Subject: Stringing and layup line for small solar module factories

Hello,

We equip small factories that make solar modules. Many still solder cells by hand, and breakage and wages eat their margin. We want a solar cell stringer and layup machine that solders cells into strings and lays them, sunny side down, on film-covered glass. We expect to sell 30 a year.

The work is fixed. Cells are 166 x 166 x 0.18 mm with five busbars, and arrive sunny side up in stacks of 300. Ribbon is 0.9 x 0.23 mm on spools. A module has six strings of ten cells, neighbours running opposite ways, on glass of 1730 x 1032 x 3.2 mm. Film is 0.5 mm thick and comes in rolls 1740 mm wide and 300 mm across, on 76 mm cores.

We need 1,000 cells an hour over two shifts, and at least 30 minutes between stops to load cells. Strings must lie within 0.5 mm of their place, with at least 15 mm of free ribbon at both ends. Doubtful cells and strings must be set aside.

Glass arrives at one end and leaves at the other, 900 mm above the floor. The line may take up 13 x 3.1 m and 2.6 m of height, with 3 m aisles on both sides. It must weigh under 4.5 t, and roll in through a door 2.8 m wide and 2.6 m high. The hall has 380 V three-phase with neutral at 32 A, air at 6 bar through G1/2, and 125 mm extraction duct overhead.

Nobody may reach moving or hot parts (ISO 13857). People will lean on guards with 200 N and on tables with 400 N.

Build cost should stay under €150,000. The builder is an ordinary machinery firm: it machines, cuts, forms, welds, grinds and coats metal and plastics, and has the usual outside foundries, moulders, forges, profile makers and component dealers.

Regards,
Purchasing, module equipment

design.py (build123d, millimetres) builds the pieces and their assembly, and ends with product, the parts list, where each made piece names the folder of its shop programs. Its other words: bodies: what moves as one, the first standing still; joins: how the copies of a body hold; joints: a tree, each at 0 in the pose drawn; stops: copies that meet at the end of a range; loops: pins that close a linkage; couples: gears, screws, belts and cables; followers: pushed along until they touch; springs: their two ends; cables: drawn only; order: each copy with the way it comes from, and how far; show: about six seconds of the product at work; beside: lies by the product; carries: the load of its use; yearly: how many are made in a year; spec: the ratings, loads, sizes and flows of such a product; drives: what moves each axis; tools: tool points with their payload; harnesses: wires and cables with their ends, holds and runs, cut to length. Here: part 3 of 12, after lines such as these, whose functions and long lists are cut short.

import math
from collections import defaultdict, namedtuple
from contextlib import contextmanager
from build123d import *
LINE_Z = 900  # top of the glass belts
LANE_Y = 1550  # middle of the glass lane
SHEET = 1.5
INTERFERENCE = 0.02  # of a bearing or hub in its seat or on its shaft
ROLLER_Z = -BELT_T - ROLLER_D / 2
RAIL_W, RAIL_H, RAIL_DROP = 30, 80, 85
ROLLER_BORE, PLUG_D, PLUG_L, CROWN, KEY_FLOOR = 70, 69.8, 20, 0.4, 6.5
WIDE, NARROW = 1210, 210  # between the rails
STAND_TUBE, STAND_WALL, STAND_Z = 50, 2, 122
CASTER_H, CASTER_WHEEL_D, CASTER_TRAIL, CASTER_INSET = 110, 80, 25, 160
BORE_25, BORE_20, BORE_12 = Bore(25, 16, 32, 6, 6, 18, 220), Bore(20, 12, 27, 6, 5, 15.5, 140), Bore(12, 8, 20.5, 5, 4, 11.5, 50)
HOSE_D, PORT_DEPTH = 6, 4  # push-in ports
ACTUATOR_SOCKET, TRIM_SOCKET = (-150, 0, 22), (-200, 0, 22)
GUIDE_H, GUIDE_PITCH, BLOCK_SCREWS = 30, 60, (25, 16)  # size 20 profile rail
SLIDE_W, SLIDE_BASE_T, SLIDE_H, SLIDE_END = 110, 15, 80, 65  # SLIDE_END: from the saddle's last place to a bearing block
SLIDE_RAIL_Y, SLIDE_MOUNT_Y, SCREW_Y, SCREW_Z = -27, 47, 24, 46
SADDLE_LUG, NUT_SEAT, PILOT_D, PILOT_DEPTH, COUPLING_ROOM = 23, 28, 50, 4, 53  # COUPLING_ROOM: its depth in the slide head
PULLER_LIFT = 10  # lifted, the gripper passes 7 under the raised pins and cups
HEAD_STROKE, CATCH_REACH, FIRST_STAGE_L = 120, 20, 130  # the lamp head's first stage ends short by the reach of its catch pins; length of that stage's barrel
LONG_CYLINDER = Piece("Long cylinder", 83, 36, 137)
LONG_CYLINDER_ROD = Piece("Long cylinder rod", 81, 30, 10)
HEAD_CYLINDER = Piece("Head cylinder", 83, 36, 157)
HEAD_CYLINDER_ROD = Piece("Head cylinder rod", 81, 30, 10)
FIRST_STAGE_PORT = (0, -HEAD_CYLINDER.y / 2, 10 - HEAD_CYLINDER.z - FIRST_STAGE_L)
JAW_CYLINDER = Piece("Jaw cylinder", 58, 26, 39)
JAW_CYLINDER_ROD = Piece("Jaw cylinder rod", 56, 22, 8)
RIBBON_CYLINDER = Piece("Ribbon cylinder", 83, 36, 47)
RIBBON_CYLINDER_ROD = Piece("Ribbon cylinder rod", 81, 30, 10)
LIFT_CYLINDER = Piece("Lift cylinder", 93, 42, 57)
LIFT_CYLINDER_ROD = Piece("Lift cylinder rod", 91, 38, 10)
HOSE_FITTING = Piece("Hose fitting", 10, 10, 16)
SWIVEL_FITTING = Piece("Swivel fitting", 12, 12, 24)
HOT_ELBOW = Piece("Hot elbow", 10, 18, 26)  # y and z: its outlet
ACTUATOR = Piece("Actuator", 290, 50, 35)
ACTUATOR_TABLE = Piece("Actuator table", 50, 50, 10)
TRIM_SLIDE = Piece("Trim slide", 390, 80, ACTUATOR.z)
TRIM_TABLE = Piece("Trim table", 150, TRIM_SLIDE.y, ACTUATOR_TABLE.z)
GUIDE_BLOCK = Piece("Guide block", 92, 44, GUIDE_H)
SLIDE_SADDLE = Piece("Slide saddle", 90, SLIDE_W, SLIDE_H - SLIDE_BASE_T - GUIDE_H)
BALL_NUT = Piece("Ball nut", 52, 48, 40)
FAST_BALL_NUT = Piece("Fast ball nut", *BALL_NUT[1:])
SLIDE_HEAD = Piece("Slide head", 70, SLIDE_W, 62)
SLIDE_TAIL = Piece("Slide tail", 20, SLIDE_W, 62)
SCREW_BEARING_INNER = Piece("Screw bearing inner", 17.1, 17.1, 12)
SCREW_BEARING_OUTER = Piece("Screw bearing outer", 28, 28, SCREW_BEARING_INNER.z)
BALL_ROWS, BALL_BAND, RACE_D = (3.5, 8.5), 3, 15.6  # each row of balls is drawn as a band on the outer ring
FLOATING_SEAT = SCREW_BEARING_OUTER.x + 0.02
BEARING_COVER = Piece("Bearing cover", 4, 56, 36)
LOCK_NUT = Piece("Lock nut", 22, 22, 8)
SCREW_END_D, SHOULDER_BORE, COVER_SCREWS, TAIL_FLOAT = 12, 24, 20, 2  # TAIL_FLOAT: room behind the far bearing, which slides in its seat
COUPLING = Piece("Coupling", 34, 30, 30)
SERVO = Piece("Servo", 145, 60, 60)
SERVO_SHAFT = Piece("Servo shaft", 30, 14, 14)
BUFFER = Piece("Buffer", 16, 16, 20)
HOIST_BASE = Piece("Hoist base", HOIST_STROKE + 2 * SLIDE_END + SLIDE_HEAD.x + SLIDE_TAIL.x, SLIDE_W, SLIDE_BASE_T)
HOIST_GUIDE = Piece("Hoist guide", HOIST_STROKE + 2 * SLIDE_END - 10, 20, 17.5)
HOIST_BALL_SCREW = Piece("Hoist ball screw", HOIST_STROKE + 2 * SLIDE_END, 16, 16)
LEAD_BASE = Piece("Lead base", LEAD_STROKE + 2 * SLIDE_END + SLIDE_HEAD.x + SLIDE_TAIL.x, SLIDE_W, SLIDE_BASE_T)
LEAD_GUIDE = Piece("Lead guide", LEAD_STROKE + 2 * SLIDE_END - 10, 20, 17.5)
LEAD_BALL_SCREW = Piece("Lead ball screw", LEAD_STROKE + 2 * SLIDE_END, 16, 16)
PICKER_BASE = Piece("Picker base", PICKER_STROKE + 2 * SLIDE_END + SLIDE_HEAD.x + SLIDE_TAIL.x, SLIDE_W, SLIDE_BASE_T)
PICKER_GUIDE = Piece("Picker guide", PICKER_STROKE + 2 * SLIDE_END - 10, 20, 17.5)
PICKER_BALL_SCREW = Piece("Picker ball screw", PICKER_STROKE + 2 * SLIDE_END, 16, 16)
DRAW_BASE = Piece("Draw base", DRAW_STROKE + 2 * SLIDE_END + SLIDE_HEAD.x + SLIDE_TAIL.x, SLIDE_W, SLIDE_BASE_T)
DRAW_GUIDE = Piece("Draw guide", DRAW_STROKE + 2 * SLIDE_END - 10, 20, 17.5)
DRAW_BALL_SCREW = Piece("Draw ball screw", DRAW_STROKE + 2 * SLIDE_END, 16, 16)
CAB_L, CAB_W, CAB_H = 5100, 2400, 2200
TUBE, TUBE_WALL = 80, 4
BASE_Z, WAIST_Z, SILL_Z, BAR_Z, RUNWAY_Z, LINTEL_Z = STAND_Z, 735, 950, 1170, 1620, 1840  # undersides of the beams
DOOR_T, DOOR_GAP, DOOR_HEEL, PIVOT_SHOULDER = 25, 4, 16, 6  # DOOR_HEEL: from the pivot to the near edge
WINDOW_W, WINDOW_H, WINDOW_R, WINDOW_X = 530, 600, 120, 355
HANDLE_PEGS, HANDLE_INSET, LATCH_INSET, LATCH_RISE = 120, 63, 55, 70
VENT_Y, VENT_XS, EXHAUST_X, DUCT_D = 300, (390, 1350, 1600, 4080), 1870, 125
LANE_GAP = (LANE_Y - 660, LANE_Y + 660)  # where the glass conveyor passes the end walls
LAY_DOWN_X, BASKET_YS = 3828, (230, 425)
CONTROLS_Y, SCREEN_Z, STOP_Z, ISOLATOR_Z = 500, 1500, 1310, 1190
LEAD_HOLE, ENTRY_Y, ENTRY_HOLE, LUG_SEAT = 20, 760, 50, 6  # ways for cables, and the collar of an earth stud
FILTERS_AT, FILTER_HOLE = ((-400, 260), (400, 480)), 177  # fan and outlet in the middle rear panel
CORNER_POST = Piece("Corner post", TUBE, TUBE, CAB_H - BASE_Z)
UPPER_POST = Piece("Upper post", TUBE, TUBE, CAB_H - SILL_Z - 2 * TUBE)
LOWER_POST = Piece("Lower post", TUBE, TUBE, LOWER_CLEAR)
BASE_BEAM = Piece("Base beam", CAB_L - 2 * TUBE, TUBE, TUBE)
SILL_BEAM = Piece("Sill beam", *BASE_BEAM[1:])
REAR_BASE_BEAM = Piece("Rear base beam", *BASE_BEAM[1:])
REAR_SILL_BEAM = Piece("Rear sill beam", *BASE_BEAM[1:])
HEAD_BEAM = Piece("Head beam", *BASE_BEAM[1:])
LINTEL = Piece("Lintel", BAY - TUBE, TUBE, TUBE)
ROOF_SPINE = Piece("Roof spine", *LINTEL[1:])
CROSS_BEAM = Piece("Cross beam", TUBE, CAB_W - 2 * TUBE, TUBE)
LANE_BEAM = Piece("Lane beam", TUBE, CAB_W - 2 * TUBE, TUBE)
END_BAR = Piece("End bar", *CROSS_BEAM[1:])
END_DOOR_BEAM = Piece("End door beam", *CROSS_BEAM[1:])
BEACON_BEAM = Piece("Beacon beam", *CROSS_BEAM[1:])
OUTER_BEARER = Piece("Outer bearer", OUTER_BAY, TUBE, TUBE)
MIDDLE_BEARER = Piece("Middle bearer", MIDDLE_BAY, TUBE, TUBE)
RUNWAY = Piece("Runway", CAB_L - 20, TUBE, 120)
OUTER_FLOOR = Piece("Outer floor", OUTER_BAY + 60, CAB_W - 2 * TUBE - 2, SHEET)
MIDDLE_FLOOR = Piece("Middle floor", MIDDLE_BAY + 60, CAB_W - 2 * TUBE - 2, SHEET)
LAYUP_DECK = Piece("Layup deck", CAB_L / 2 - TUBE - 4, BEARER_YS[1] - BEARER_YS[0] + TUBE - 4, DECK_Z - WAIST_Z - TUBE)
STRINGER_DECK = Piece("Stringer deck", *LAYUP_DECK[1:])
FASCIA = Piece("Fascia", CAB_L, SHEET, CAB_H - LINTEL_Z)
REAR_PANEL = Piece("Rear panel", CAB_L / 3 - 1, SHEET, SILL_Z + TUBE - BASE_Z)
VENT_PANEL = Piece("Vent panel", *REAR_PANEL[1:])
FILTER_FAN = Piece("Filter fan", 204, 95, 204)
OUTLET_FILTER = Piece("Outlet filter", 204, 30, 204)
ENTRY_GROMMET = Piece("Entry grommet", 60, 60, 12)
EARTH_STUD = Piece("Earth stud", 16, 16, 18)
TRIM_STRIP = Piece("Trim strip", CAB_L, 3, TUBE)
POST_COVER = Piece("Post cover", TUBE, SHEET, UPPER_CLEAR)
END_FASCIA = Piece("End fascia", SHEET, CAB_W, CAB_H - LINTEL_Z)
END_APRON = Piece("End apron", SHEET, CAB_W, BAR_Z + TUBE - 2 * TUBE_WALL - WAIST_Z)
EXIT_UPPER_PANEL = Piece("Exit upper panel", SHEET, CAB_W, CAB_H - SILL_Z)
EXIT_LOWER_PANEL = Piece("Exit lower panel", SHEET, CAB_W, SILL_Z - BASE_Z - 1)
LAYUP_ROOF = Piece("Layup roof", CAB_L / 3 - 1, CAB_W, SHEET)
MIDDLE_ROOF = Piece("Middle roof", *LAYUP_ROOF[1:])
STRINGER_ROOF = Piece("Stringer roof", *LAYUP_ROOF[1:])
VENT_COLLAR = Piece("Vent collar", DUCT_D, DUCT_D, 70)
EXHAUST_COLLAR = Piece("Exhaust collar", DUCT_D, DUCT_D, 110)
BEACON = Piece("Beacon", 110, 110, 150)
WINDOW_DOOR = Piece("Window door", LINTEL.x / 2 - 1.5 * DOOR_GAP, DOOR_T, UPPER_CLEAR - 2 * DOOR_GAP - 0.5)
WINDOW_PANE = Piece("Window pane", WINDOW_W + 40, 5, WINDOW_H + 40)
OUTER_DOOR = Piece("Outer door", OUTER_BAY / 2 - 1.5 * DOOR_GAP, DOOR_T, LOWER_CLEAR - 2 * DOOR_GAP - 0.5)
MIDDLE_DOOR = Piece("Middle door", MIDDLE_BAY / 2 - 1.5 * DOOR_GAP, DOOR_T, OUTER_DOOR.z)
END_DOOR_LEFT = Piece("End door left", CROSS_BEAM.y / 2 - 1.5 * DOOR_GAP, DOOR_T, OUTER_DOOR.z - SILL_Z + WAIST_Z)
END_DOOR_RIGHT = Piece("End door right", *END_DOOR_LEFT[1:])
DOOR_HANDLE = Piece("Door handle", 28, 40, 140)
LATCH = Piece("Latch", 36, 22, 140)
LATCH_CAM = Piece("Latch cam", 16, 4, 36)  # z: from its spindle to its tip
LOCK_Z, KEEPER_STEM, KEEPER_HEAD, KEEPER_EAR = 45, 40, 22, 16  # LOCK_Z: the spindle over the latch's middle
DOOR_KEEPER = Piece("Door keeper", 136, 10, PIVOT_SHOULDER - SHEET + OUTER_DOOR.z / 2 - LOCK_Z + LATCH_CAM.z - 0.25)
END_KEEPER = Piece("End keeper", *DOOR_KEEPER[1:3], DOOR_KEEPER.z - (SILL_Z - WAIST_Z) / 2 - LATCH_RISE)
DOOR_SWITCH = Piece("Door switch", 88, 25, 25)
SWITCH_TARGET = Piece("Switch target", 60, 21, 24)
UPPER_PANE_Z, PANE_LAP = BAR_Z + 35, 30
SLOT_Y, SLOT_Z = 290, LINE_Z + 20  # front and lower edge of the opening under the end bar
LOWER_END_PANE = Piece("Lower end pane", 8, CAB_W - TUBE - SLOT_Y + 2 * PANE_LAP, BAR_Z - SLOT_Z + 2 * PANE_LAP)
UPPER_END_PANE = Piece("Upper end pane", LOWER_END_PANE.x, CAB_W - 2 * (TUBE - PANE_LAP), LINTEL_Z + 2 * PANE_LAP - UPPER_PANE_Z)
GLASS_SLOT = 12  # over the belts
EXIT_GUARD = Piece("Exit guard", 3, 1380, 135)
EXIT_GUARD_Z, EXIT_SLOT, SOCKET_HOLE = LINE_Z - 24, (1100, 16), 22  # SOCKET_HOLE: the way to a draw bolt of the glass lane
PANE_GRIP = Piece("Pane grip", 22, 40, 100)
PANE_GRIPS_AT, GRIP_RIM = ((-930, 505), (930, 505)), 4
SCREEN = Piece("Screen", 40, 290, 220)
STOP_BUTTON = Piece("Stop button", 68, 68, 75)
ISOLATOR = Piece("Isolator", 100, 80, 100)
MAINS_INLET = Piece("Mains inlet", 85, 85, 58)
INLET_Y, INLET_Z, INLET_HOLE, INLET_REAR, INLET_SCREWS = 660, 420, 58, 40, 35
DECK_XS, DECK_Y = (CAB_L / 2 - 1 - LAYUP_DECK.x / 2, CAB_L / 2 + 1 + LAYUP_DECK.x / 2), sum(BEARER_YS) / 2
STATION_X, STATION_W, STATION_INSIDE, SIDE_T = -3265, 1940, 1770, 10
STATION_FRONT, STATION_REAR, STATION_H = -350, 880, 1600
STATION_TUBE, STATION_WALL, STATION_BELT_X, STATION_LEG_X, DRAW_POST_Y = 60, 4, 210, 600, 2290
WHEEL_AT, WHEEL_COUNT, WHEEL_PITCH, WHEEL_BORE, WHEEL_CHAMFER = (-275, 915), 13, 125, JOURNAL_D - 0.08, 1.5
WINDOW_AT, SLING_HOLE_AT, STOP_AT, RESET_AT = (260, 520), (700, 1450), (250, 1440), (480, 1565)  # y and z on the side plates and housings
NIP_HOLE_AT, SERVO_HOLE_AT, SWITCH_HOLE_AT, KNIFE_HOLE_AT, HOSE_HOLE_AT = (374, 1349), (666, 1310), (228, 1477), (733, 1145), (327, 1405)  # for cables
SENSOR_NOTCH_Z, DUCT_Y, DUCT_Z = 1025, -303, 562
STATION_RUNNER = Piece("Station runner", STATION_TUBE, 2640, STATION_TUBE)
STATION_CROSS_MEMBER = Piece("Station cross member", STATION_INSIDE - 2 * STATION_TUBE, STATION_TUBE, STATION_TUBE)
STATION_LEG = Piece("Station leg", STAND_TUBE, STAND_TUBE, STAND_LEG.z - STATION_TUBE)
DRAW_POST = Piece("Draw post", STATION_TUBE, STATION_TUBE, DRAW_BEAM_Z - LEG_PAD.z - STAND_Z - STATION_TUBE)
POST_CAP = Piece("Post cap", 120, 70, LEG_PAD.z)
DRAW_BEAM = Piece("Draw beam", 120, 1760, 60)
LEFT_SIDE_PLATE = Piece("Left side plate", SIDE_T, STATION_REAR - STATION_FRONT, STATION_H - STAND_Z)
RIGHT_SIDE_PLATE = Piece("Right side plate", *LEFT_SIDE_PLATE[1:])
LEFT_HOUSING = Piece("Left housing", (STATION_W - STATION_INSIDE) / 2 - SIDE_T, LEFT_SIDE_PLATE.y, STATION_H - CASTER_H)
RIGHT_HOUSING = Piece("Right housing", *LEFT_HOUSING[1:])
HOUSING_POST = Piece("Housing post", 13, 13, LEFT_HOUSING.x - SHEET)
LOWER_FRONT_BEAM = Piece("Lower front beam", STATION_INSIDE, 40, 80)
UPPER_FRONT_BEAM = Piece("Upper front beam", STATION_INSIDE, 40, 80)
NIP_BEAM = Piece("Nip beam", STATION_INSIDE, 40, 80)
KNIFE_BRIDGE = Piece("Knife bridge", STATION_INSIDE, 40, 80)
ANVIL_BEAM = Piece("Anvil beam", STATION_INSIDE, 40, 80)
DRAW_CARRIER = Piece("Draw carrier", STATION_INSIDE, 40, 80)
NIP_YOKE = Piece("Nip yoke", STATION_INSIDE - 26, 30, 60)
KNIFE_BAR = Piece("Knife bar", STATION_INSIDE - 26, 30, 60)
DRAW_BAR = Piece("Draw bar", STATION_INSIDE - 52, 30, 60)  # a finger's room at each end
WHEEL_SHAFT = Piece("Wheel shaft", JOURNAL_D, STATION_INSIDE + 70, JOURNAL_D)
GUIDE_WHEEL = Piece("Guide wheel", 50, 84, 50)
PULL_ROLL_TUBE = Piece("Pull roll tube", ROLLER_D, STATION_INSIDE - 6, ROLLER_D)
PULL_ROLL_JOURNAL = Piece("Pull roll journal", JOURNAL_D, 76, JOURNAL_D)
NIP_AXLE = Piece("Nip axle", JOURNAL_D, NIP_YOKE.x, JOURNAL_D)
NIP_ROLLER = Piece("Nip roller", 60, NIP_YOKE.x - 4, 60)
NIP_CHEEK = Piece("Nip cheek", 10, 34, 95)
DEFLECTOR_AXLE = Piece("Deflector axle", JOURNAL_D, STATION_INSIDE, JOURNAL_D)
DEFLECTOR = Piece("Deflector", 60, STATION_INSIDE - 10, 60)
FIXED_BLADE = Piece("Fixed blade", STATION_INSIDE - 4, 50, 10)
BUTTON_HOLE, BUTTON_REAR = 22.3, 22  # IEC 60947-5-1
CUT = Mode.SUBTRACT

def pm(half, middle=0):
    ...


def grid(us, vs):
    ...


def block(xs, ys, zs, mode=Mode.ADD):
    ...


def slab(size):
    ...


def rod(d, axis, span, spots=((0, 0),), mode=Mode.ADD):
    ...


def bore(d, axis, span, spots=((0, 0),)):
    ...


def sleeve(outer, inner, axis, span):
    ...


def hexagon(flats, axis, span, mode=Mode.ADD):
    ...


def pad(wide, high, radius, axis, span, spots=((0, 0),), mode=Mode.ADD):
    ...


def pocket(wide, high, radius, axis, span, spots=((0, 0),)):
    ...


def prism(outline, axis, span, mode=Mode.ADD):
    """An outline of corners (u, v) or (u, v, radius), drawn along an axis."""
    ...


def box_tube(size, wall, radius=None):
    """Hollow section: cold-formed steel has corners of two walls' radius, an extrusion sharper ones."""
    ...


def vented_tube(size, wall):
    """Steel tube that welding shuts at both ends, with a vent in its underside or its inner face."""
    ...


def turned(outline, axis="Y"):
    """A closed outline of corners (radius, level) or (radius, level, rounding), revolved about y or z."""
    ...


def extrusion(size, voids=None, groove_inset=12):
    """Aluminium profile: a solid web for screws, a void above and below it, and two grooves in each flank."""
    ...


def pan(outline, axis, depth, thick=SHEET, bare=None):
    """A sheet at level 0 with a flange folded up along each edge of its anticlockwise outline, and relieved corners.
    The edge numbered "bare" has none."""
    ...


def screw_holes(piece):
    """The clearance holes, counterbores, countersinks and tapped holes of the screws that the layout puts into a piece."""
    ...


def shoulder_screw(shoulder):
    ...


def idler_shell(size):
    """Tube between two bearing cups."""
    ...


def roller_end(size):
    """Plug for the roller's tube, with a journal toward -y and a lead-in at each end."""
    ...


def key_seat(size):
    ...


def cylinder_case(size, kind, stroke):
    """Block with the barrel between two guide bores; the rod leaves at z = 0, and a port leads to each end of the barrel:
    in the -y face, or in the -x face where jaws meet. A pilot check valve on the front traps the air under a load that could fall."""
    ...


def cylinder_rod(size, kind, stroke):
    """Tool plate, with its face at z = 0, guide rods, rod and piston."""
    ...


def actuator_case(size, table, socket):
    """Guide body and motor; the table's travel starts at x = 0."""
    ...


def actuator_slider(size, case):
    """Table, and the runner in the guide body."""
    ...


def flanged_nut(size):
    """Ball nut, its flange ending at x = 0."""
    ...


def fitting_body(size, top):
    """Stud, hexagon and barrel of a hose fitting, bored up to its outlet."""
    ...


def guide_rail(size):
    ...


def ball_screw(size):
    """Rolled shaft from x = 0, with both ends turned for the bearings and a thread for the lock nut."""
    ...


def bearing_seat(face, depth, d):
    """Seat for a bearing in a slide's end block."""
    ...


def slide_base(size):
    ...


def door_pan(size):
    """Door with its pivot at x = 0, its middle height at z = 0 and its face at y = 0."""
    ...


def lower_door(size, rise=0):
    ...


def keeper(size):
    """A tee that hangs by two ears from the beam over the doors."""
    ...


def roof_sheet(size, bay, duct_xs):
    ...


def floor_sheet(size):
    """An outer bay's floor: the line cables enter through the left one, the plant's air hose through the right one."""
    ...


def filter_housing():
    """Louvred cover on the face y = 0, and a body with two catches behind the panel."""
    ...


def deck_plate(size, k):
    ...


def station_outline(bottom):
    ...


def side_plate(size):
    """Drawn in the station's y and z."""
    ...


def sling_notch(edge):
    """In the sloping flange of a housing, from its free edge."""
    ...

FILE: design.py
def make_long_cylinder():
    """Case."""
    with BuildPart() as part:
        cylinder_case(LONG_CYLINDER, BORE_20, 100)
        screw_holes(LONG_CYLINDER)
    return part.part


def make_long_cylinder_rod():
    """Moving part."""
    with BuildPart() as part:
        cylinder_rod(LONG_CYLINDER_ROD, BORE_20, 100)
        screw_holes(LONG_CYLINDER_ROD)
    return part.part


def make_head_cylinder():
    """Case, with the barrel of the first stage behind it, whose rod pushes the main piston."""
    with BuildPart() as part:
        cylinder_case(HEAD_CYLINDER, BORE_20, HEAD_STROKE)
        pad(HEAD_CYLINDER.y, HEAD_CYLINDER.y, 3, "Z", (-HEAD_CYLINDER.z - FIRST_STAGE_L, -HEAD_CYLINDER.z))
        x, face, z = FIRST_STAGE_PORT
        bore(HOSE_D + 0.2, "Y", (face, face + PORT_DEPTH), [(x, z)])
        screw_holes(HEAD_CYLINDER)
    return part.part


def make_head_cylinder_rod():
    """Tool plate and rods."""
    with BuildPart() as part:
        cylinder_rod(HEAD_CYLINDER_ROD, BORE_20, HEAD_STROKE)
        screw_holes(HEAD_CYLINDER_ROD)
    return part.part


def make_jaw_cylinder():
    """Case."""
    with BuildPart() as part:
        cylinder_case(JAW_CYLINDER, BORE_12, 10)
        screw_holes(JAW_CYLINDER)
    return part.part


def make_jaw_cylinder_rod():
    """Moving part."""
    with BuildPart() as part:
        cylinder_rod(JAW_CYLINDER_ROD, BORE_12, 10)
        screw_holes(JAW_CYLINDER_ROD)
    return part.part


def make_ribbon_cylinder():
    """Case."""
    with BuildPart() as part:
        cylinder_case(RIBBON_CYLINDER, BORE_20, 10)
        screw_holes(RIBBON_CYLINDER)
    return part.part


def make_ribbon_cylinder_rod():
    """Tool plate and rods."""
    with BuildPart() as part:
        cylinder_rod(RIBBON_CYLINDER_ROD, BORE_20, 10)
        screw_holes(RIBBON_CYLINDER_ROD)
    return part.part


def make_lift_cylinder():
    """Case."""
    with BuildPart() as part:
        cylinder_case(LIFT_CYLINDER, BORE_25, PULLER_LIFT)
        screw_holes(LIFT_CYLINDER)
    return part.part


def make_lift_cylinder_rod():
    """Tool plate and rods."""
    with BuildPart() as part:
        cylinder_rod(LIFT_CYLINDER_ROD, BORE_25, PULLER_LIFT)
        screw_holes(LIFT_CYLINDER_ROD)
    return part.part


def make_hose_fitting():
    """Straight push-in fitting."""
    with BuildPart() as part:
        fitting_body(HOSE_FITTING, HOSE_FITTING.z)
        bore(HOSE_D + 0.2, "Z", pm(PORT_DEPTH, HOSE_FITTING.z))
    return part.part


def make_swivel_fitting():
    """Push-in fitting whose collet turns in a ball bearing; one piece."""
    with BuildPart() as part:
        fitting_body(SWIVEL_FITTING, SWIVEL_FITTING.z)
        bore(HOSE_D + 0.2, "Z", pm(PORT_DEPTH, SWIVEL_FITTING.z))
    return part.part


def make_hot_elbow():
    """Long stainless elbow that stands the hose off a heated plate."""
    with BuildPart() as part:
        fitting_body(HOT_ELBOW, HOT_ELBOW.z + 6)
        outlet = [(0, HOT_ELBOW.z)]
        rod(HOT_ELBOW.x - 1, "Y", (3, HOT_ELBOW.y), outlet)
        bore(3, "Y", (-1.5, HOT_ELBOW.y), outlet)
        bore(HOSE_D + 0.2, "Y", pm(PORT_DEPTH, HOT_ELBOW.y), outlet)
    return part.part


def make_actuator():
    """Guide body and motor."""
    with BuildPart() as part:
        actuator_case(ACTUATOR, ACTUATOR_TABLE, ACTUATOR_SOCKET)
    return part.part


def make_actuator_table():
    """Table and nut."""
    with BuildPart() as part:
        actuator_slider(ACTUATOR_TABLE, ACTUATOR)
    return part.part


def make_trim_slide():
    """Wide guide body and motor."""
    with BuildPart() as part:
        actuator_case(TRIM_SLIDE, TRIM_TABLE, TRIM_SOCKET)
    return part.part


def make_trim_table():
    """Long table that takes the swing's torque."""
    with BuildPart() as part:
        actuator_slider(TRIM_TABLE, TRIM_SLIDE)
    return part.part


def make_guide_block():
    """Block, drawn from the rail's underside."""
    with BuildPart() as part:
        block(pm(GUIDE_BLOCK.x / 2), pm(GUIDE_BLOCK.y / 2), (4.6, GUIDE_BLOCK.z))
        block(pm(GUIDE_BLOCK.x / 2), pm(10.05), (0, 17.55), CUT)
        pad(3.9, 3.9, 1, "X", pm(GUIDE_BLOCK.x / 2), grid(pm(10), 10))
        screw_holes(GUIDE_BLOCK)
    return part.part


def make_slide_saddle():
    """Sits on the guide block; its lug takes the ball nut."""
    with BuildPart() as part:
        slab(SLIDE_SADDLE)
        block(pm(SLIDE_SADDLE.x / 2), (0, SLIDE_SADDLE.y / 2), (-SADDLE_LUG, 0))
        screw_axis = [(SCREW_Y, SCREW_Z - SLIDE_BASE_T - GUIDE_H)]
        bore(20, "X", pm(SLIDE_SADDLE.x / 2), screw_axis)
        bore(NUT_SEAT, "X", (-SLIDE_SADDLE.x / 2, 0), screw_axis)
        screw_holes(SLIDE_SADDLE)
    return part.part


def make_ball_nut():
    """Nut for lead 20."""
    with BuildPart() as part:
        flanged_nut(BALL_NUT)
    return part.part


def make_fast_ball_nut():
    """Nut for lead 32."""
    with BuildPart() as part:
        flanged_nut(FAST_BALL_NUT)
    return part.part


def make_slide_head():
    """Bearing block, coupling housing and motor seat in one."""
    with BuildPart() as part:
        slab(SLIDE_HEAD)
        bearing_seat(SLIDE_HEAD.x / 2, INTERFERENCE - SCREW_BEARING_OUTER.z, SCREW_BEARING_OUTER.x - INTERFERENCE)
        bore(34, "X", (-SLIDE_HEAD.x / 2, COUPLING_ROOM - SLIDE_HEAD.x / 2), [(SCREW_Y, SCREW_Z - SLIDE_BASE_T)])
        bore(PILOT_D, "X", (-SLIDE_HEAD.x / 2, PILOT_DEPTH - SLIDE_HEAD.x / 2), [(SCREW_Y, SCREW_Z - SLIDE_BASE_T)])
        pocket(30, 24, 6, "Z", (SLIDE_HEAD.z / 2, SLIDE_HEAD.z), [(-3, SCREW_Y)])
        screw_holes(SLIDE_HEAD)
    return part.part


def make_slide_tail():
    """Far bearing block."""
    with BuildPart() as part:
        slab(SLIDE_TAIL)
        bearing_seat(-SLIDE_TAIL.x / 2, SCREW_BEARING_OUTER.z + TAIL_FLOAT, FLOATING_SEAT)
        screw_holes(SLIDE_TAIL)
    return part.part


def make_screw_bearing_inner():
    """Inner ring with two races, against the screw's shoulder."""
    with BuildPart() as part:
        rod(RACE_D, "Z", (0, SCREW_BEARING_INNER.z))
        edges = [0, *(edge for z in BALL_ROWS for edge in pm(BALL_BAND / 2, z)), SCREW_BEARING_INNER.z]
        for land in zip(edges[::2], edges[1::2]):
            rod(SCREW_BEARING_INNER.x, "Z", land)
        bore(SCREW_END_D, "Z", (0, SCREW_BEARING_INNER.z))
    return part.part


def make_screw_bearing_outer():
    """Outer ring with both rows of balls and the seals."""
    with BuildPart() as part:
        sleeve(SCREW_BEARING_OUTER.x, 17.6, "Z", (0, SCREW_BEARING_OUTER.z))
        for z in BALL_ROWS:
            rod(SCREW_BEARING_OUTER.x, "Z", pm(BALL_BAND / 2 - 0.02, z))
        bore(RACE_D + 0.06, "Z", (0, SCREW_BEARING_OUTER.z))
    return part.part


def make_bearing_cover():
    """Clamps the fixed bearing's outer ring, which stands just proud of the slide head."""
    with BuildPart() as part:
        pad(BEARING_COVER.y, BEARING_COVER.z, 8, "X", pm(BEARING_COVER.x / 2))
        bore(SHOULDER_BORE, "X", pm(BEARING_COVER.x))
        screw_holes(BEARING_COVER)
    return part.part


def make_lock_nut():
    """Slotted round nut; its nose bears on the inner ring alone."""
    with BuildPart() as part:
        rod(SCREW_BEARING_INNER.x, "Z", (0, 1))
        rod(LOCK_NUT.x, "Z", (1, LOCK_NUT.z))
        bore(SCREW_END_D, "Z", (0, LOCK_NUT.z))
        with PolarLocations(LOCK_NUT.x / 2, 4):
            Box(4, 3, 2 * LOCK_NUT.z, mode=CUT)
    return part.part


def make_coupling():
    """Joins servo and screw."""
    with BuildPart() as part:
        sleeve(COUPLING.y, 12, "X", pm(COUPLING.x / 2))
        bore(14, "X", (-COUPLING.x / 2, 0))
    return part.part


def make_servo():
    """Flange 60, pilot 50, face at x = 0."""
    with BuildPart() as part:
        pad(SERVO.y, SERVO.z, 4, "X", (-8, 0))
        pad(SERVO.y, SERVO.z, 22, "X", (-SERVO.x, -8))
        bore(11, "X", (-SERVO.x, -8), grid(pm(24.75), pm(24.75)))
        rod(PILOT_D - 0.04, "X", (0, 3))
        block((-130, -85), pm(12), (28, 33))
        bore(14.1, "X", (-40, 3))
        screw_holes(SERVO)
    return part.part


def make_servo_shaft():
    """Rotor."""
    with BuildPart() as part:
        rod(SERVO_SHAFT.y, "X", (-39.9, SERVO_SHAFT.x))
    return part.part


def make_buffer():
    """End stop."""
    with BuildPart() as part:
        rod(BUFFER.x, "Z", (0, BUFFER.z))
        rod(6, "Z", (-8, 0))
    return part.part


def make_hoist_base():
    """Base of the hoist slide."""
    with BuildPart() as part:
        slide_base(HOIST_BASE)
        screw_holes(HOIST_BASE)
    return part.part


def make_hoist_guide():
    """Rail."""
    with BuildPart() as part:
        guide_rail(HOIST_GUIDE)
        screw_holes(HOIST_GUIDE)
    return part.part


def make_hoist_ball_screw():
    """Shaft."""
    with BuildPart() as part:
        ball_screw(HOIST_BALL_SCREW)
    return part.part


def make_lead_base():
    """Base of the lead slide."""
    with BuildPart() as part:
        slide_base(LEAD_BASE)
        screw_holes(LEAD_BASE)
    return part.part


def make_lead_guide():
    """Rail."""
    with BuildPart() as part:
        guide_rail(LEAD_GUIDE)
        screw_holes(LEAD_GUIDE)
    return part.part


def make_lead_ball_screw():
    """Shaft."""
    with BuildPart() as part:
        ball_screw(LEAD_BALL_SCREW)
    return part.part


def make_picker_base():
    """Base of the picker slide."""
    with BuildPart() as part:
        slide_base(PICKER_BASE)
        screw_holes(PICKER_BASE)
    return part.part


def make_picker_guide():
    """Rail."""
    with BuildPart() as part:
        guide_rail(PICKER_GUIDE)
        screw_holes(PICKER_GUIDE)
    return part.part


def make_picker_ball_screw():
    """Shaft."""
    with BuildPart() as part:
        ball_screw(PICKER_BALL_SCREW)
    return part.part


def make_draw_base():
    """Base of the draw slide."""
    with BuildPart() as part:
        slide_base(DRAW_BASE)
        screw_holes(DRAW_BASE)
    return part.part


def make_draw_guide():
    """Rail."""
    with BuildPart() as part:
        guide_rail(DRAW_GUIDE)
        screw_holes(DRAW_GUIDE)
    return part.part


def make_draw_ball_screw():
    """Shaft."""
    with BuildPart() as part:
        ball_screw(DRAW_BALL_SCREW)
    return part.part


def make_corner_post():
    """Corner of the cabinet's frame."""
    with BuildPart() as part:
        box_tube(CORNER_POST, TUBE_WALL)
        screw_holes(CORNER_POST)
    return part.part


def make_upper_post():
    """Post between two pairs of windowed doors."""
    with BuildPart() as part:
        vented_tube(UPPER_POST, TUBE_WALL)
    return part.part


def make_lower_post():
    """Post between two pairs of lower doors."""
    with BuildPart() as part:
        vented_tube(LOWER_POST, TUBE_WALL)
    return part.part


def make_base_beam():
    """Foot of a long side."""
    with BuildPart() as part:
        box_tube(BASE_BEAM, TUBE_WALL)
        screw_holes(BASE_BEAM)
    return part.part


def make_sill_beam():
    """Between the upper and the lower doors."""
    with BuildPart() as part:
        box_tube(SILL_BEAM, TUBE_WALL)
        screw_holes(SILL_BEAM)
    return part.part


def make_rear_base_beam():
    """Foot of the rear side, tapped for the panels."""
    with BuildPart() as part:
        box_tube(REAR_BASE_BEAM, TUBE_WALL)
        screw_holes(REAR_BASE_BEAM)
    return part.part


def make_rear_sill_beam():
    """Between the rear doors and the panels."""
    with BuildPart() as part:
        box_tube(REAR_SILL_BEAM, TUBE_WALL)
        screw_holes(REAR_SILL_BEAM)
    return part.part


def make_head_beam():
    """Top of a long side."""
    with BuildPart() as part:
        box_tube(HEAD_BEAM, TUBE_WALL)
        screw_holes(HEAD_BEAM)
    return part.part


def make_lintel():
    """Over a pair of windowed doors."""
    with BuildPart() as part:
        box_tube(LINTEL, TUBE_WALL)
        screw_holes(LINTEL)
    return part.part


def make_roof_spine():
    """Under the middle of a roof sheet."""
    with BuildPart() as part:
        vented_tube(ROOF_SPINE, TUBE_WALL)
    return part.part


def make_cross_beam():
    """Beam across the cabinet."""
    with BuildPart() as part:
        vented_tube(CROSS_BEAM, TUBE_WALL)
        screw_holes(CROSS_BEAM)
    return part.part


def make_end_bar():
    """Crosses the open end."""
    with BuildPart() as part:
        vented_tube(END_BAR, TUBE_WALL)
        screw_holes(END_BAR)
    return part.part


def make_end_door_beam():
    """Takes the pivots of the end doors; the upper one is turned over."""
    with BuildPart() as part:
        box_tube(END_DOOR_BEAM, TUBE_WALL)
        screw_holes(END_DOOR_BEAM)
    return part.part


def make_beacon_beam():
    """Top of the open end, with a way for the beacon's lead."""
    with BuildPart() as part:
        box_tube(BEACON_BEAM, TUBE_WALL)
        bore(LEAD_HOLE, "Z", (0, TUBE))
        screw_holes(BEACON_BEAM)
    return part.part


def make_lane_beam():
    """Carries the glass conveyor, whose screws go in through its underside."""
    with BuildPart() as part:
        box_tube(LANE_BEAM, TUBE_WALL)
        screw_holes(LANE_BEAM)
    return part.part


def make_outer_bearer():
    """Carries an edge of the deck."""
    with BuildPart() as part:
        box_tube(OUTER_BEARER, TUBE_WALL)
        screw_holes(OUTER_BEARER)
    return part.part


def make_middle_bearer():
    """Carries an edge of the deck."""
    with BuildPart() as part:
        box_tube(MIDDLE_BEARER, TUBE_WALL)
        screw_holes(MIDDLE_BEARER)
    return part.part


def make_runway():
    """Beam behind the top of the windows, which carries the gantry."""
    with BuildPart() as part:
        box_tube(RUNWAY, TUBE_WALL)
        screw_holes(RUNWAY)
    return part.part


def make_outer_floor():
    """Shuts an outer bay from below."""
    with BuildPart() as part:
        floor_sheet(OUTER_FLOOR)
        screw_holes(OUTER_FLOOR)
    return part.part


def make_middle_floor():
    """Shuts the middle bay from below."""
    with BuildPart() as part:
        slab(MIDDLE_FLOOR)
    return part.part


def make_layup_deck():
    """Plate under outfeed and trays."""
    with BuildPart() as part:
        deck_plate(LAYUP_DECK, 0)
        screw_holes(LAYUP_DECK)
    return part.part


def make_stringer_deck():
    """Plate under the stringer, with a slot for each cell lift."""
    with BuildPart() as part:
        deck_plate(STRINGER_DECK, 1)
        pocket(20, 58, 3, "Z", (0, STRINGER_DECK.z), [(LAY_DOWN_X - DECK_XS[1], y - DECK_Y) for y in BASKET_YS])
        screw_holes(STRINGER_DECK)
    return part.part


def make_fascia():
    """Seamless band over the doors."""
    with BuildPart() as part:
        slab(FASCIA)
    return part.part


def make_rear_panel():
    """Shuts a lower bay at the rear."""
    with BuildPart() as part:
        slab(REAR_PANEL)
        screw_holes(REAR_PANEL)
    return part.part


def make_vent_panel():
    """Shuts the electric bay at the rear, and takes its fan and outlet."""
    with BuildPart() as part:
        slab(VENT_PANEL)
        pocket(FILTER_HOLE, FILTER_HOLE, 2, "Y", pm(SHEET), FILTERS_AT)
        screw_holes(VENT_PANEL)
    return part.part


def make_filter_fan():
    """Blows filtered air into the electric bay."""
    with BuildPart() as part:
        filter_housing()
        front, back = OUTLET_FILTER.y - 6, FILTER_FAN.y - 6
        sleeve(170, 150, "Y", (front, back))
        rod(56, "Y", (front, back))
        with Locations(Plane.XZ.offset(25 - back)), PolarLocations(48, 7):
            Box(48, 3, 36, rotation=(40, 0, 0))
    return part.part


def make_outlet_filter():
    """Lets the warm air out."""
    with BuildPart() as part:
        filter_housing()
    return part.part

def make_entry_grommet():
    """Sits in a floor sheet, whose top is at z = 0."""
    with BuildPart() as part:
        neck = ENTRY_HOLE / 2
        turned([(12, -6), (neck - 1, -6), (neck + 0.6, -SHEET), (neck, -SHEET), (neck, 0), (ENTRY_GROMMET.x / 2, 0), (ENTRY_GROMMET.x / 2, 3), (12, ENTRY_GROMMET.z - 6)], "Z")
    return part.part


def make_earth_stud():
    """Collar, stud and nut; a ring lug lies under the nut."""
    with BuildPart() as part:
        rod(EARTH_STUD.x, "Z", (0, LUG_SEAT))
        rod(6, "Z", (0, EARTH_STUD.z))
        hexagon(10, "Z", (LUG_SEAT + 2, LUG_SEAT + 7))
    return part.part


def make_trim_strip():
    """Rubbing strip along the sill."""
    with BuildPart() as part:
        slab(TRIM_STRIP)
    return part.part


def make_post_cover():
    """Jamb strip between the windowed doors."""
    with BuildPart() as part:
        slab(POST_COVER)
    return part.part


def make_end_fascia():
    """Panel over the end opening."""
    with BuildPart() as part:
        slab(END_FASCIA)
        screw_holes(END_FASCIA)
    return part.part


def make_end_apron():
    """Panel round the opening under the end bar, cut down for the glass conveyor."""
    with BuildPart() as part:
        slab(END_APRON)
        block(pm(END_APRON.x), (SLOT_Y - CAB_W / 2, CAB_W / 2 - TUBE), (SLOT_Z - WAIST_Z, BAR_Z - WAIST_Z), CUT)
        block(pm(END_APRON.x), [y - CAB_W / 2 for y in LANE_GAP], (TUBE, BAR_Z - WAIST_Z), CUT)
        screw_holes(END_APRON)
    return part.part


def make_exit_upper_panel():
    """Right end wall, which takes the controls."""
    with BuildPart() as part:
        slab(EXIT_UPPER_PANEL)
        pocket(SCREEN.y - 29, SCREEN.z - 29, 2, "X", pm(EXIT_UPPER_PANEL.x), [(CONTROLS_Y - CAB_W / 2, SCREEN_Z - SILL_Z)])
        bore(22, "X", pm(EXIT_UPPER_PANEL.x), [(CONTROLS_Y - CAB_W / 2, STOP_Z - SILL_Z)])
        pocket(44, 70, 10, "X", pm(EXIT_UPPER_PANEL.x), [(CONTROLS_Y - CAB_W / 2, ISOLATOR_Z - SILL_Z)])
        screw_holes(EXIT_UPPER_PANEL)
    return part.part


def make_exit_lower_panel():
    """Right end wall, with the slot that the laid-up glass leaves by."""
    with BuildPart() as part:
        slab(EXIT_LOWER_PANEL)
        block(pm(EXIT_LOWER_PANEL.x), [y - CAB_W / 2 for y in LANE_GAP], (LINE_Z - 15 - BASE_Z, EXIT_LOWER_PANEL.z), CUT)
        bore(INLET_HOLE, "X", pm(EXIT_LOWER_PANEL.x), [(INLET_Y - CAB_W / 2, INLET_Z - BASE_Z)])
        bore(SOCKET_HOLE, "X", pm(EXIT_LOWER_PANEL.x), grid(pm((WIDE + RAIL_W) / 2, LANE_Y - CAB_W / 2), LINE_Z + ROLLER_Z - BASE_Z))
        screw_holes(EXIT_LOWER_PANEL)
    return part.part


def make_exit_guard():
    with BuildPart() as part:
        pad(EXIT_GUARD.y, EXIT_GUARD.z, 6, "X", pm(EXIT_GUARD.x / 2), [(0, EXIT_GUARD.z / 2)])
        pocket(*EXIT_SLOT, 4, "X", pm(EXIT_GUARD.x), [(0, LINE_Z + GLASS_SLOT - EXIT_SLOT[1] / 2 - EXIT_GUARD_Z)])
        screw_holes(EXIT_GUARD)
    return part.part


def make_layup_roof():
    """Roof of the first bay."""
    with BuildPart() as part:
        roof_sheet(LAYUP_ROOF, 0, VENT_XS[:3])
        bore(LEAD_HOLE, "Z", (0, SHEET), [(TUBE / 2 - CAB_L / 6, 0)])
        screw_holes(LAYUP_ROOF)
    return part.part


def make_middle_roof():
    """Roof of the second bay."""
    with BuildPart() as part:
        roof_sheet(MIDDLE_ROOF, 1, [EXHAUST_X])
        screw_holes(MIDDLE_ROOF)
    return part.part


def make_stringer_roof():
    """Roof of the third bay."""
    with BuildPart() as part:
        roof_sheet(STRINGER_ROOF, 2, VENT_XS[3:])
        screw_holes(STRINGER_ROOF)
    return part.part


def make_vent_collar():
    """Spigot for 125 duct."""
    with BuildPart() as part:
        sleeve(VENT_COLLAR.x, VENT_COLLAR.x - 2 * SHEET, "Z", (0, VENT_COLLAR.z))
    return part.part


def make_exhaust_collar():
    """Spigot for the 125 fume duct."""
    with BuildPart() as part:
        sleeve(EXHAUST_COLLAR.x, EXHAUST_COLLAR.x - 2 * SHEET, "Z", (0, EXHAUST_COLLAR.z))
    return part.part


def make_beacon():
    """Signal lamp."""
    with BuildPart() as part:
        rod(BEACON.x - 12, "Z", (0, BEACON.z))
        fillet(part.edges().sort_by(Axis.Z)[-1], 12)
        rod(BEACON.x, "Z", (0, 35))
        pad(24, BEACON.y + 26, 10, "Z", (0, 5))
        screw_holes(BEACON)
    return part.part


def make_window_door():
    """Upper door; turned over, it is the other hand."""
    with BuildPart() as part:
        door_pan(WINDOW_DOOR)
        pocket(WINDOW_W, WINDOW_H, WINDOW_R, "Y", (0, SHEET), [(WINDOW_X, 0)])
        bore(12, "Y", (0, SHEET), grid(WINDOW_DOOR.x - DOOR_HEEL - HANDLE_INSET, pm(HANDLE_PEGS / 2)))
    return part.part


def make_window_pane():
    """Tinted pane, taped behind the door's face."""
    with BuildPart() as part:
        pad(WINDOW_PANE.x, WINDOW_PANE.z, WINDOW_R + 20, "Y", (0, WINDOW_PANE.y))
    return part.part


def make_outer_door():
    """Lower door of an outer bay; turned over, it is the other hand."""
    with BuildPart() as part:
        lower_door(OUTER_DOOR)
    return part.part


def make_middle_door():
    """Lower door of the middle bay; turned over, it is the other hand."""
    with BuildPart() as part:
        lower_door(MIDDLE_DOOR)
    return part.part


def make_end_door_left():
    """Door under the end opening."""
    with BuildPart() as part:
        lower_door(END_DOOR_LEFT, LATCH_RISE)
    return part.part


def make_end_door_right():
    """Door under the end opening."""
    with BuildPart() as part:
        lower_door(END_DOOR_RIGHT, LATCH_RISE)
        mirror(about=Plane.XY, mode=Mode.REPLACE)
    return part.part


def make_pivot_screw():
    """Pivot of a door or the hood."""
    with BuildPart() as part:
        shoulder_screw(PIVOT_SHOULDER)
    return part.part


def make_door_handle():
    """Bow with two barbed pegs, on the face y = 0."""
    with BuildPart() as part:
        top, grip = DOOR_HANDLE.z / 2, DOOR_HANDLE.z / 2 - 20
        prism([(0, -top), (0, -grip), (12 - DOOR_HANDLE.y, -grip, 8), (12 - DOOR_HANDLE.y, grip, 8), (0, grip), (0, top), (-DOOR_HANDLE.y, top, 20), (-DOOR_HANDLE.y, -top, 20)], "X", pm(DOOR_HANDLE.x / 2))
        rod(12, "Y", (0, SHEET), grid(0, pm(HANDLE_PEGS / 2)))
        rod(12.8, "Y", (SHEET, 5), grid(0, pm(HANDLE_PEGS / 2)))
    return part.part


def make_latch():
    """Bezel, finger cup and the seat of the lock."""
    with BuildPart() as part:
        pad(LATCH.x, LATCH.z, 5, "Y", (-3, 0))
        pad(LATCH.x - 8, LATCH.z - 8, 3, "Y", (0, LATCH.y - 3))
        block(pm(LATCH.x / 2 - 3.4), (SHEET, SHEET + 3), pm(20))
        pocket(LATCH.x - 14, 40, 3, "Y", (-3, 10), [(0, -40)])
        bore(10.1, "Y", pm(LATCH.y), [(0, LOCK_Z)])
    return part.part


def make_latch_cam():
    """Key barrel, spindle and cam, drawn locked; the origin is on the face of the door."""
    with BuildPart() as part:
        behind = DOOR_T + DOOR_KEEPER.y + 0.2
        rod(16, "Y", (-5, -3.1))
        rod(10, "Y", (-3.1, behind))
        rod(16, "Y", (LATCH.y - 2.9, LATCH.y))
        pad(LATCH_CAM.x, LATCH_CAM.z + 8, 5, "Y", (behind, behind + LATCH_CAM.y), [(0, 4 - LATCH_CAM.z / 2)])
        block(pm(1), (-5, 2), pm(4), CUT)
    return part.part


def make_door_keeper():
    """A pair of front doors shuts against it, and their cams turn behind its head."""
    with BuildPart() as part:
        keeper(DOOR_KEEPER)
    return part.part


def make_end_keeper():
    """Keeper of the end doors."""
    with BuildPart() as part:
        keeper(END_KEEPER)
    return part.part


def make_door_switch():
    """Interlock and catch."""
    with BuildPart() as part:
        slab(DOOR_SWITCH)
        screw_holes(DOOR_SWITCH)
    return part.part


def make_switch_target():
    """Coded magnet that its switch reads; bonded in, so that it can't be taken off to cheat the switch."""
    with BuildPart() as part:
        slab(SWITCH_TARGET)
    return part.part


def make_lower_end_pane():
    """Clear fixed guard under the end bar; only the glass passes under it."""
    with BuildPart() as part:
        slab(LOWER_END_PANE)
        middle = (SLOT_Y + CAB_W - TUBE) / 2
        block(pm(LOWER_END_PANE.x), [y - middle for y in LANE_GAP], (0, LINE_Z + GLASS_SLOT - SLOT_Z + PANE_LAP), CUT)
    return part.part


def make_upper_end_pane():
    """Clear fixed guard from the end bar up to the fascia."""
    with BuildPart() as part:
        slab(UPPER_END_PANE)
        pocket(PANE_GRIP.y - 2 * GRIP_RIM, PANE_GRIP.z - 2 * GRIP_RIM, 5, "X", pm(UPPER_END_PANE.x), PANE_GRIPS_AT)
        screw_holes(UPPER_END_PANE)
    return part.part


def make_pane_grip():
    """Closed finger cup with a barb along each flank; the pane's face is at x = 0."""
    with BuildPart() as part:
        wide, high, floor = PANE_GRIP.y - 2 * GRIP_RIM - 0.4, PANE_GRIP.z - 2 * GRIP_RIM - 0.4, PANE_GRIP.x - 3
        pad(PANE_GRIP.y, PANE_GRIP.z, 8, "X", (-3, 0))
        pad(wide, high, 5, "X", (0, floor))
        prism([(UPPER_END_PANE.x, -wide / 2 - 0.7), (floor, -wide / 2), (floor, wide / 2), (UPPER_END_PANE.x, wide / 2 + 0.7)], "Z", pm(20))
        pocket(wide - 3, high - 3, 3.5, "X", (-3, floor - 2))
    return part.part


def make_screen():
    """Operator panel, its bezel on x = 0."""
    with BuildPart() as part:
        pad(SCREEN.y, SCREEN.z, 6, "X", (0, 12))
        pad(SCREEN.y - 30, SCREEN.z - 30, 2, "X", (12 - SCREEN.x, 0))
        screw_holes(SCREEN)
    return part.part


def make_stop_button():
    """Box and mushroom head."""
    with BuildPart() as part:
        rod(40, "Z", (STOP_BUTTON.z - 15, STOP_BUTTON.z))
        fillet(part.edges().sort_by(Axis.Z)[-1], 6)
        rod(29, "Z", (0, STOP_BUTTON.z - 15))
        pad(STOP_BUTTON.x, STOP_BUTTON.y, 6, "Z", (0, 45))
        screw_holes(STOP_BUTTON)
    return part.part


def make_isolator():
    """Box and handle."""
    with BuildPart() as part:
        pad(ISOLATOR.x, ISOLATOR.y, 6, "Z", (0, 75))
        pad(56, 14, 4, "Z", (75, ISOLATOR.z))
        screw_holes(ISOLATOR)
    return part.part


def make_mains_inlet():
    """Appliance inlet to IEC 60309, 32 A, 3P + N + PE: flange, shroud and pins, with the terminals behind z = 0."""
    with BuildPart() as part:
        pad(MAINS_INLET.x, MAINS_INLET.y, 8, "Z", (0, 12))
        rod(INLET_HOLE - 2, "Z", (-INLET_REAR, 0))
        sleeve(70, 64.7, "Z", (12, MAINS_INLET.z))
        earth, *poles = [tuple(place.position)[:2] for place in PolarLocations(30.3 / 2, 5).local_locations]
        rod(8, "Z", (12, MAINS_INLET.z - 1), [earth])
        rod(6, "Z", (12, MAINS_INLET.z - 1), poles)
        screw_holes(MAINS_INLET)
    return part.part


def make_station_runner():
    """Side member of the station's base."""
    with BuildPart() as part:
        box_tube(STATION_RUNNER, STATION_WALL)
        screw_holes(STATION_RUNNER)
    return part.part


def make_station_cross_member():
    """Cross member of the base."""
    with BuildPart() as part:
        vented_tube(STATION_CROSS_MEMBER, STATION_WALL)
        screw_holes(STATION_CROSS_MEMBER)
    return part.part


def make_station_leg():
    """Carries the station's conveyor."""
    with BuildPart() as part:
        vented_tube(STATION_LEG, STAND_WALL)
        screw_holes(STATION_LEG)
    return part.part


def make_draw_post():
    """Carries the far end of the draw beam."""
    with BuildPart() as part:
        box_tube(DRAW_POST, STATION_WALL)
        screw_holes(DRAW_POST)
    return part.part


def make_post_cap():
    """Seat of the draw beam."""
    with BuildPart() as part:
        slab(POST_CAP)
        screw_holes(POST_CAP)
    return part.part


def make_draw_beam():
    """Spans the glass lane and carries the draw slide."""
    with BuildPart() as part:
        box_tube(DRAW_BEAM, 8, 2)
        screw_holes(DRAW_BEAM)
    return part.part


def make_left_side_plate():
    """Carries the beams and rolls."""
    with BuildPart() as part:
        side_plate(LEFT_SIDE_PLATE)
        bore(LEAD_HOLE + 10, "X", pm(SIDE_T), [SERVO_HOLE_AT])
        screw_holes(LEFT_SIDE_PLATE)
    return part.part


def make_right_side_plate():
    """Carries the beams and rolls."""
    with BuildPart() as part:
        side_plate(RIGHT_SIDE_PLATE)
        bore(LEAD_HOLE + 10, "X", pm(SIDE_T), [SWITCH_HOLE_AT, KNIFE_HOLE_AT, HOSE_HOLE_AT])
        screw_holes(RIGHT_SIDE_PLATE)
    return part.part


def make_left_housing():
    """Cover over bearings and servo, its face at x = 0."""
    with BuildPart() as part:
        pan(station_outline(CASTER_H), "X", LEFT_HOUSING.x)
        bore(LEAD_HOLE, "X", (0, SHEET), [STOP_AT])
        bore(BUTTON_HOLE, "X", (0, SHEET), [RESET_AT])
        sling_notch(LEFT_HOUSING.x)
        screw_holes(LEFT_HOUSING)
    return part.part


def make_right_housing():
    """Cover over the bearings, its face at x = 0."""
    with BuildPart() as part:
        pan(station_outline(CASTER_H), "X", -RIGHT_HOUSING.x)
        pocket(36, 14, 6, "Y", pm(2 * SHEET, STATION_REAR), [(-RIGHT_HOUSING.x, SENSOR_NOTCH_Z)])
        sling_notch(-RIGHT_HOUSING.x)
        screw_holes(RIGHT_HOUSING)
    return part.part


def make_housing_post():
    """Holds a housing off its side plate."""
    with BuildPart() as part:
        hexagon(HOUSING_POST.x, "Z", (0, HOUSING_POST.z))
        rod(8, "Z", (-10, 0))
        screw_holes(HOUSING_POST)
    return part.part


def make_lower_front_beam():
    """Under the guide wheels; laid flat."""
    with BuildPart() as part:
        extrusion(LOWER_FRONT_BEAM)
        screw_holes(LOWER_FRONT_BEAM)
    return part.part


def make_upper_front_beam():
    """Over the guide wheels."""
    with BuildPart() as part:
        extrusion(UPPER_FRONT_BEAM)
        screw_holes(UPPER_FRONT_BEAM)
    return part.part


def make_nip_beam():
    """Carries the nip cylinders, valves and blower."""
    with BuildPart() as part:
        extrusion(NIP_BEAM, ((8, 27), (53, 72)))
        screw_holes(NIP_BEAM)
    return part.part


def make_knife_bridge():
    """Carries the knife cylinders."""
    with BuildPart() as part:
        extrusion(KNIFE_BRIDGE)
        screw_holes(KNIFE_BRIDGE)
    return part.part


def make_anvil_beam():
    """Bright steel bar, laid flat, that carries the fixed blade."""
    with BuildPart() as part:
        slab(ANVIL_BEAM)
        screw_holes(ANVIL_BEAM)
    return part.part


def make_draw_carrier():
    """Carries the near end of the draw beam; laid flat."""
    with BuildPart() as part:
        extrusion(DRAW_CARRIER)
        screw_holes(DRAW_CARRIER)
    return part.part


def make_nip_yoke():
    """Joins the nip cylinders to the roller's cheeks; laid flat."""
    with BuildPart() as part:
        extrusion(NIP_YOKE)
        screw_holes(NIP_YOKE)
    return part.part


def make_knife_bar():
    """Carries the moving blade; of steel, so that the two grow alike."""
    with BuildPart() as part:
        box_tube(KNIFE_BAR, STATION_WALL)
        screw_holes(KNIFE_BAR)
    return part.part


def make_draw_bar():
    """Carries the film jaws."""
    with BuildPart() as part:
        extrusion(DRAW_BAR, groove_inset=9)
        screw_holes(DRAW_BAR)
    return part.part


def make_wheel_shaft():
    """Live shaft of the guide wheels."""
    with BuildPart() as part:
        rod(WHEEL_SHAFT.x, "Y", pm(WHEEL_SHAFT.y / 2))
    return part.part


def make_guide_wheel():
    """One of the row that turns the film."""
    with BuildPart() as part:
        inner, outer, end, edge = WHEEL_BORE / 2, GUIDE_WHEEL.x / 2, GUIDE_WHEEL.y / 2, WHEEL_CHAMFER
        turned([(inner, -end), (outer - edge, -end), (outer, edge - end), (outer, end - edge), (outer - edge, end), (inner + 1, end), (inner, end - 2)])
    return part.part


def make_pull_roll_tube():
    """Shell of the roll that feeds the film."""
    with BuildPart() as part:
        sleeve(PULL_ROLL_TUBE.x, ROLLER_BORE, "Y", pm(PULL_ROLL_TUBE.y / 2))
    return part.part


def make_pull_roll_journal():
    """Keyed end of the pull roll."""
    with BuildPart() as part:
        roller_end(PULL_ROLL_JOURNAL)
        key_seat(PULL_ROLL_JOURNAL)
    return part.part


def make_nip_axle():
    """Dead axle."""
    with BuildPart() as part:
        rod(NIP_AXLE.x, "Y", pm(NIP_AXLE.y / 2))
        screw_holes(NIP_AXLE)
    return part.part


def make_nip_roller():
    """Shell."""
    with BuildPart() as part:
        idler_shell(NIP_ROLLER)
    return part.part


def make_nip_cheek():
    """Hangs the nip roller from its yoke."""
    with BuildPart() as part:
        pad(NIP_CHEEK.y, NIP_CHEEK.z, 8, "X", pm(NIP_CHEEK.x / 2), [(0, NIP_CHEEK.z / 2)])
        screw_holes(NIP_CHEEK)
    return part.part


def make_deflector_axle():
    """Dead axle."""
    with BuildPart() as part:
        rod(DEFLECTOR_AXLE.x, "Y", pm(DEFLECTOR_AXLE.y / 2))
        screw_holes(DEFLECTOR_AXLE)
    return part.part


def make_deflector():
    """Shell."""
    with BuildPart() as part:
        idler_shell(DEFLECTOR)
    return part.part


def make_fixed_blade():
    """Lower edge of the guillotine, relieved below."""
    with BuildPart() as part:
        prism([(-FIXED_BLADE.y / 2, 0), (FIXED_BLADE.y / 2 - 1, 0), (FIXED_BLADE.y / 2, FIXED_BLADE.z), (-FIXED_BLADE.y / 2, FIXED_BLADE.z)], "X", pm(FIXED_BLADE.x / 2))
        screw_holes(FIXED_BLADE)
    return part.part
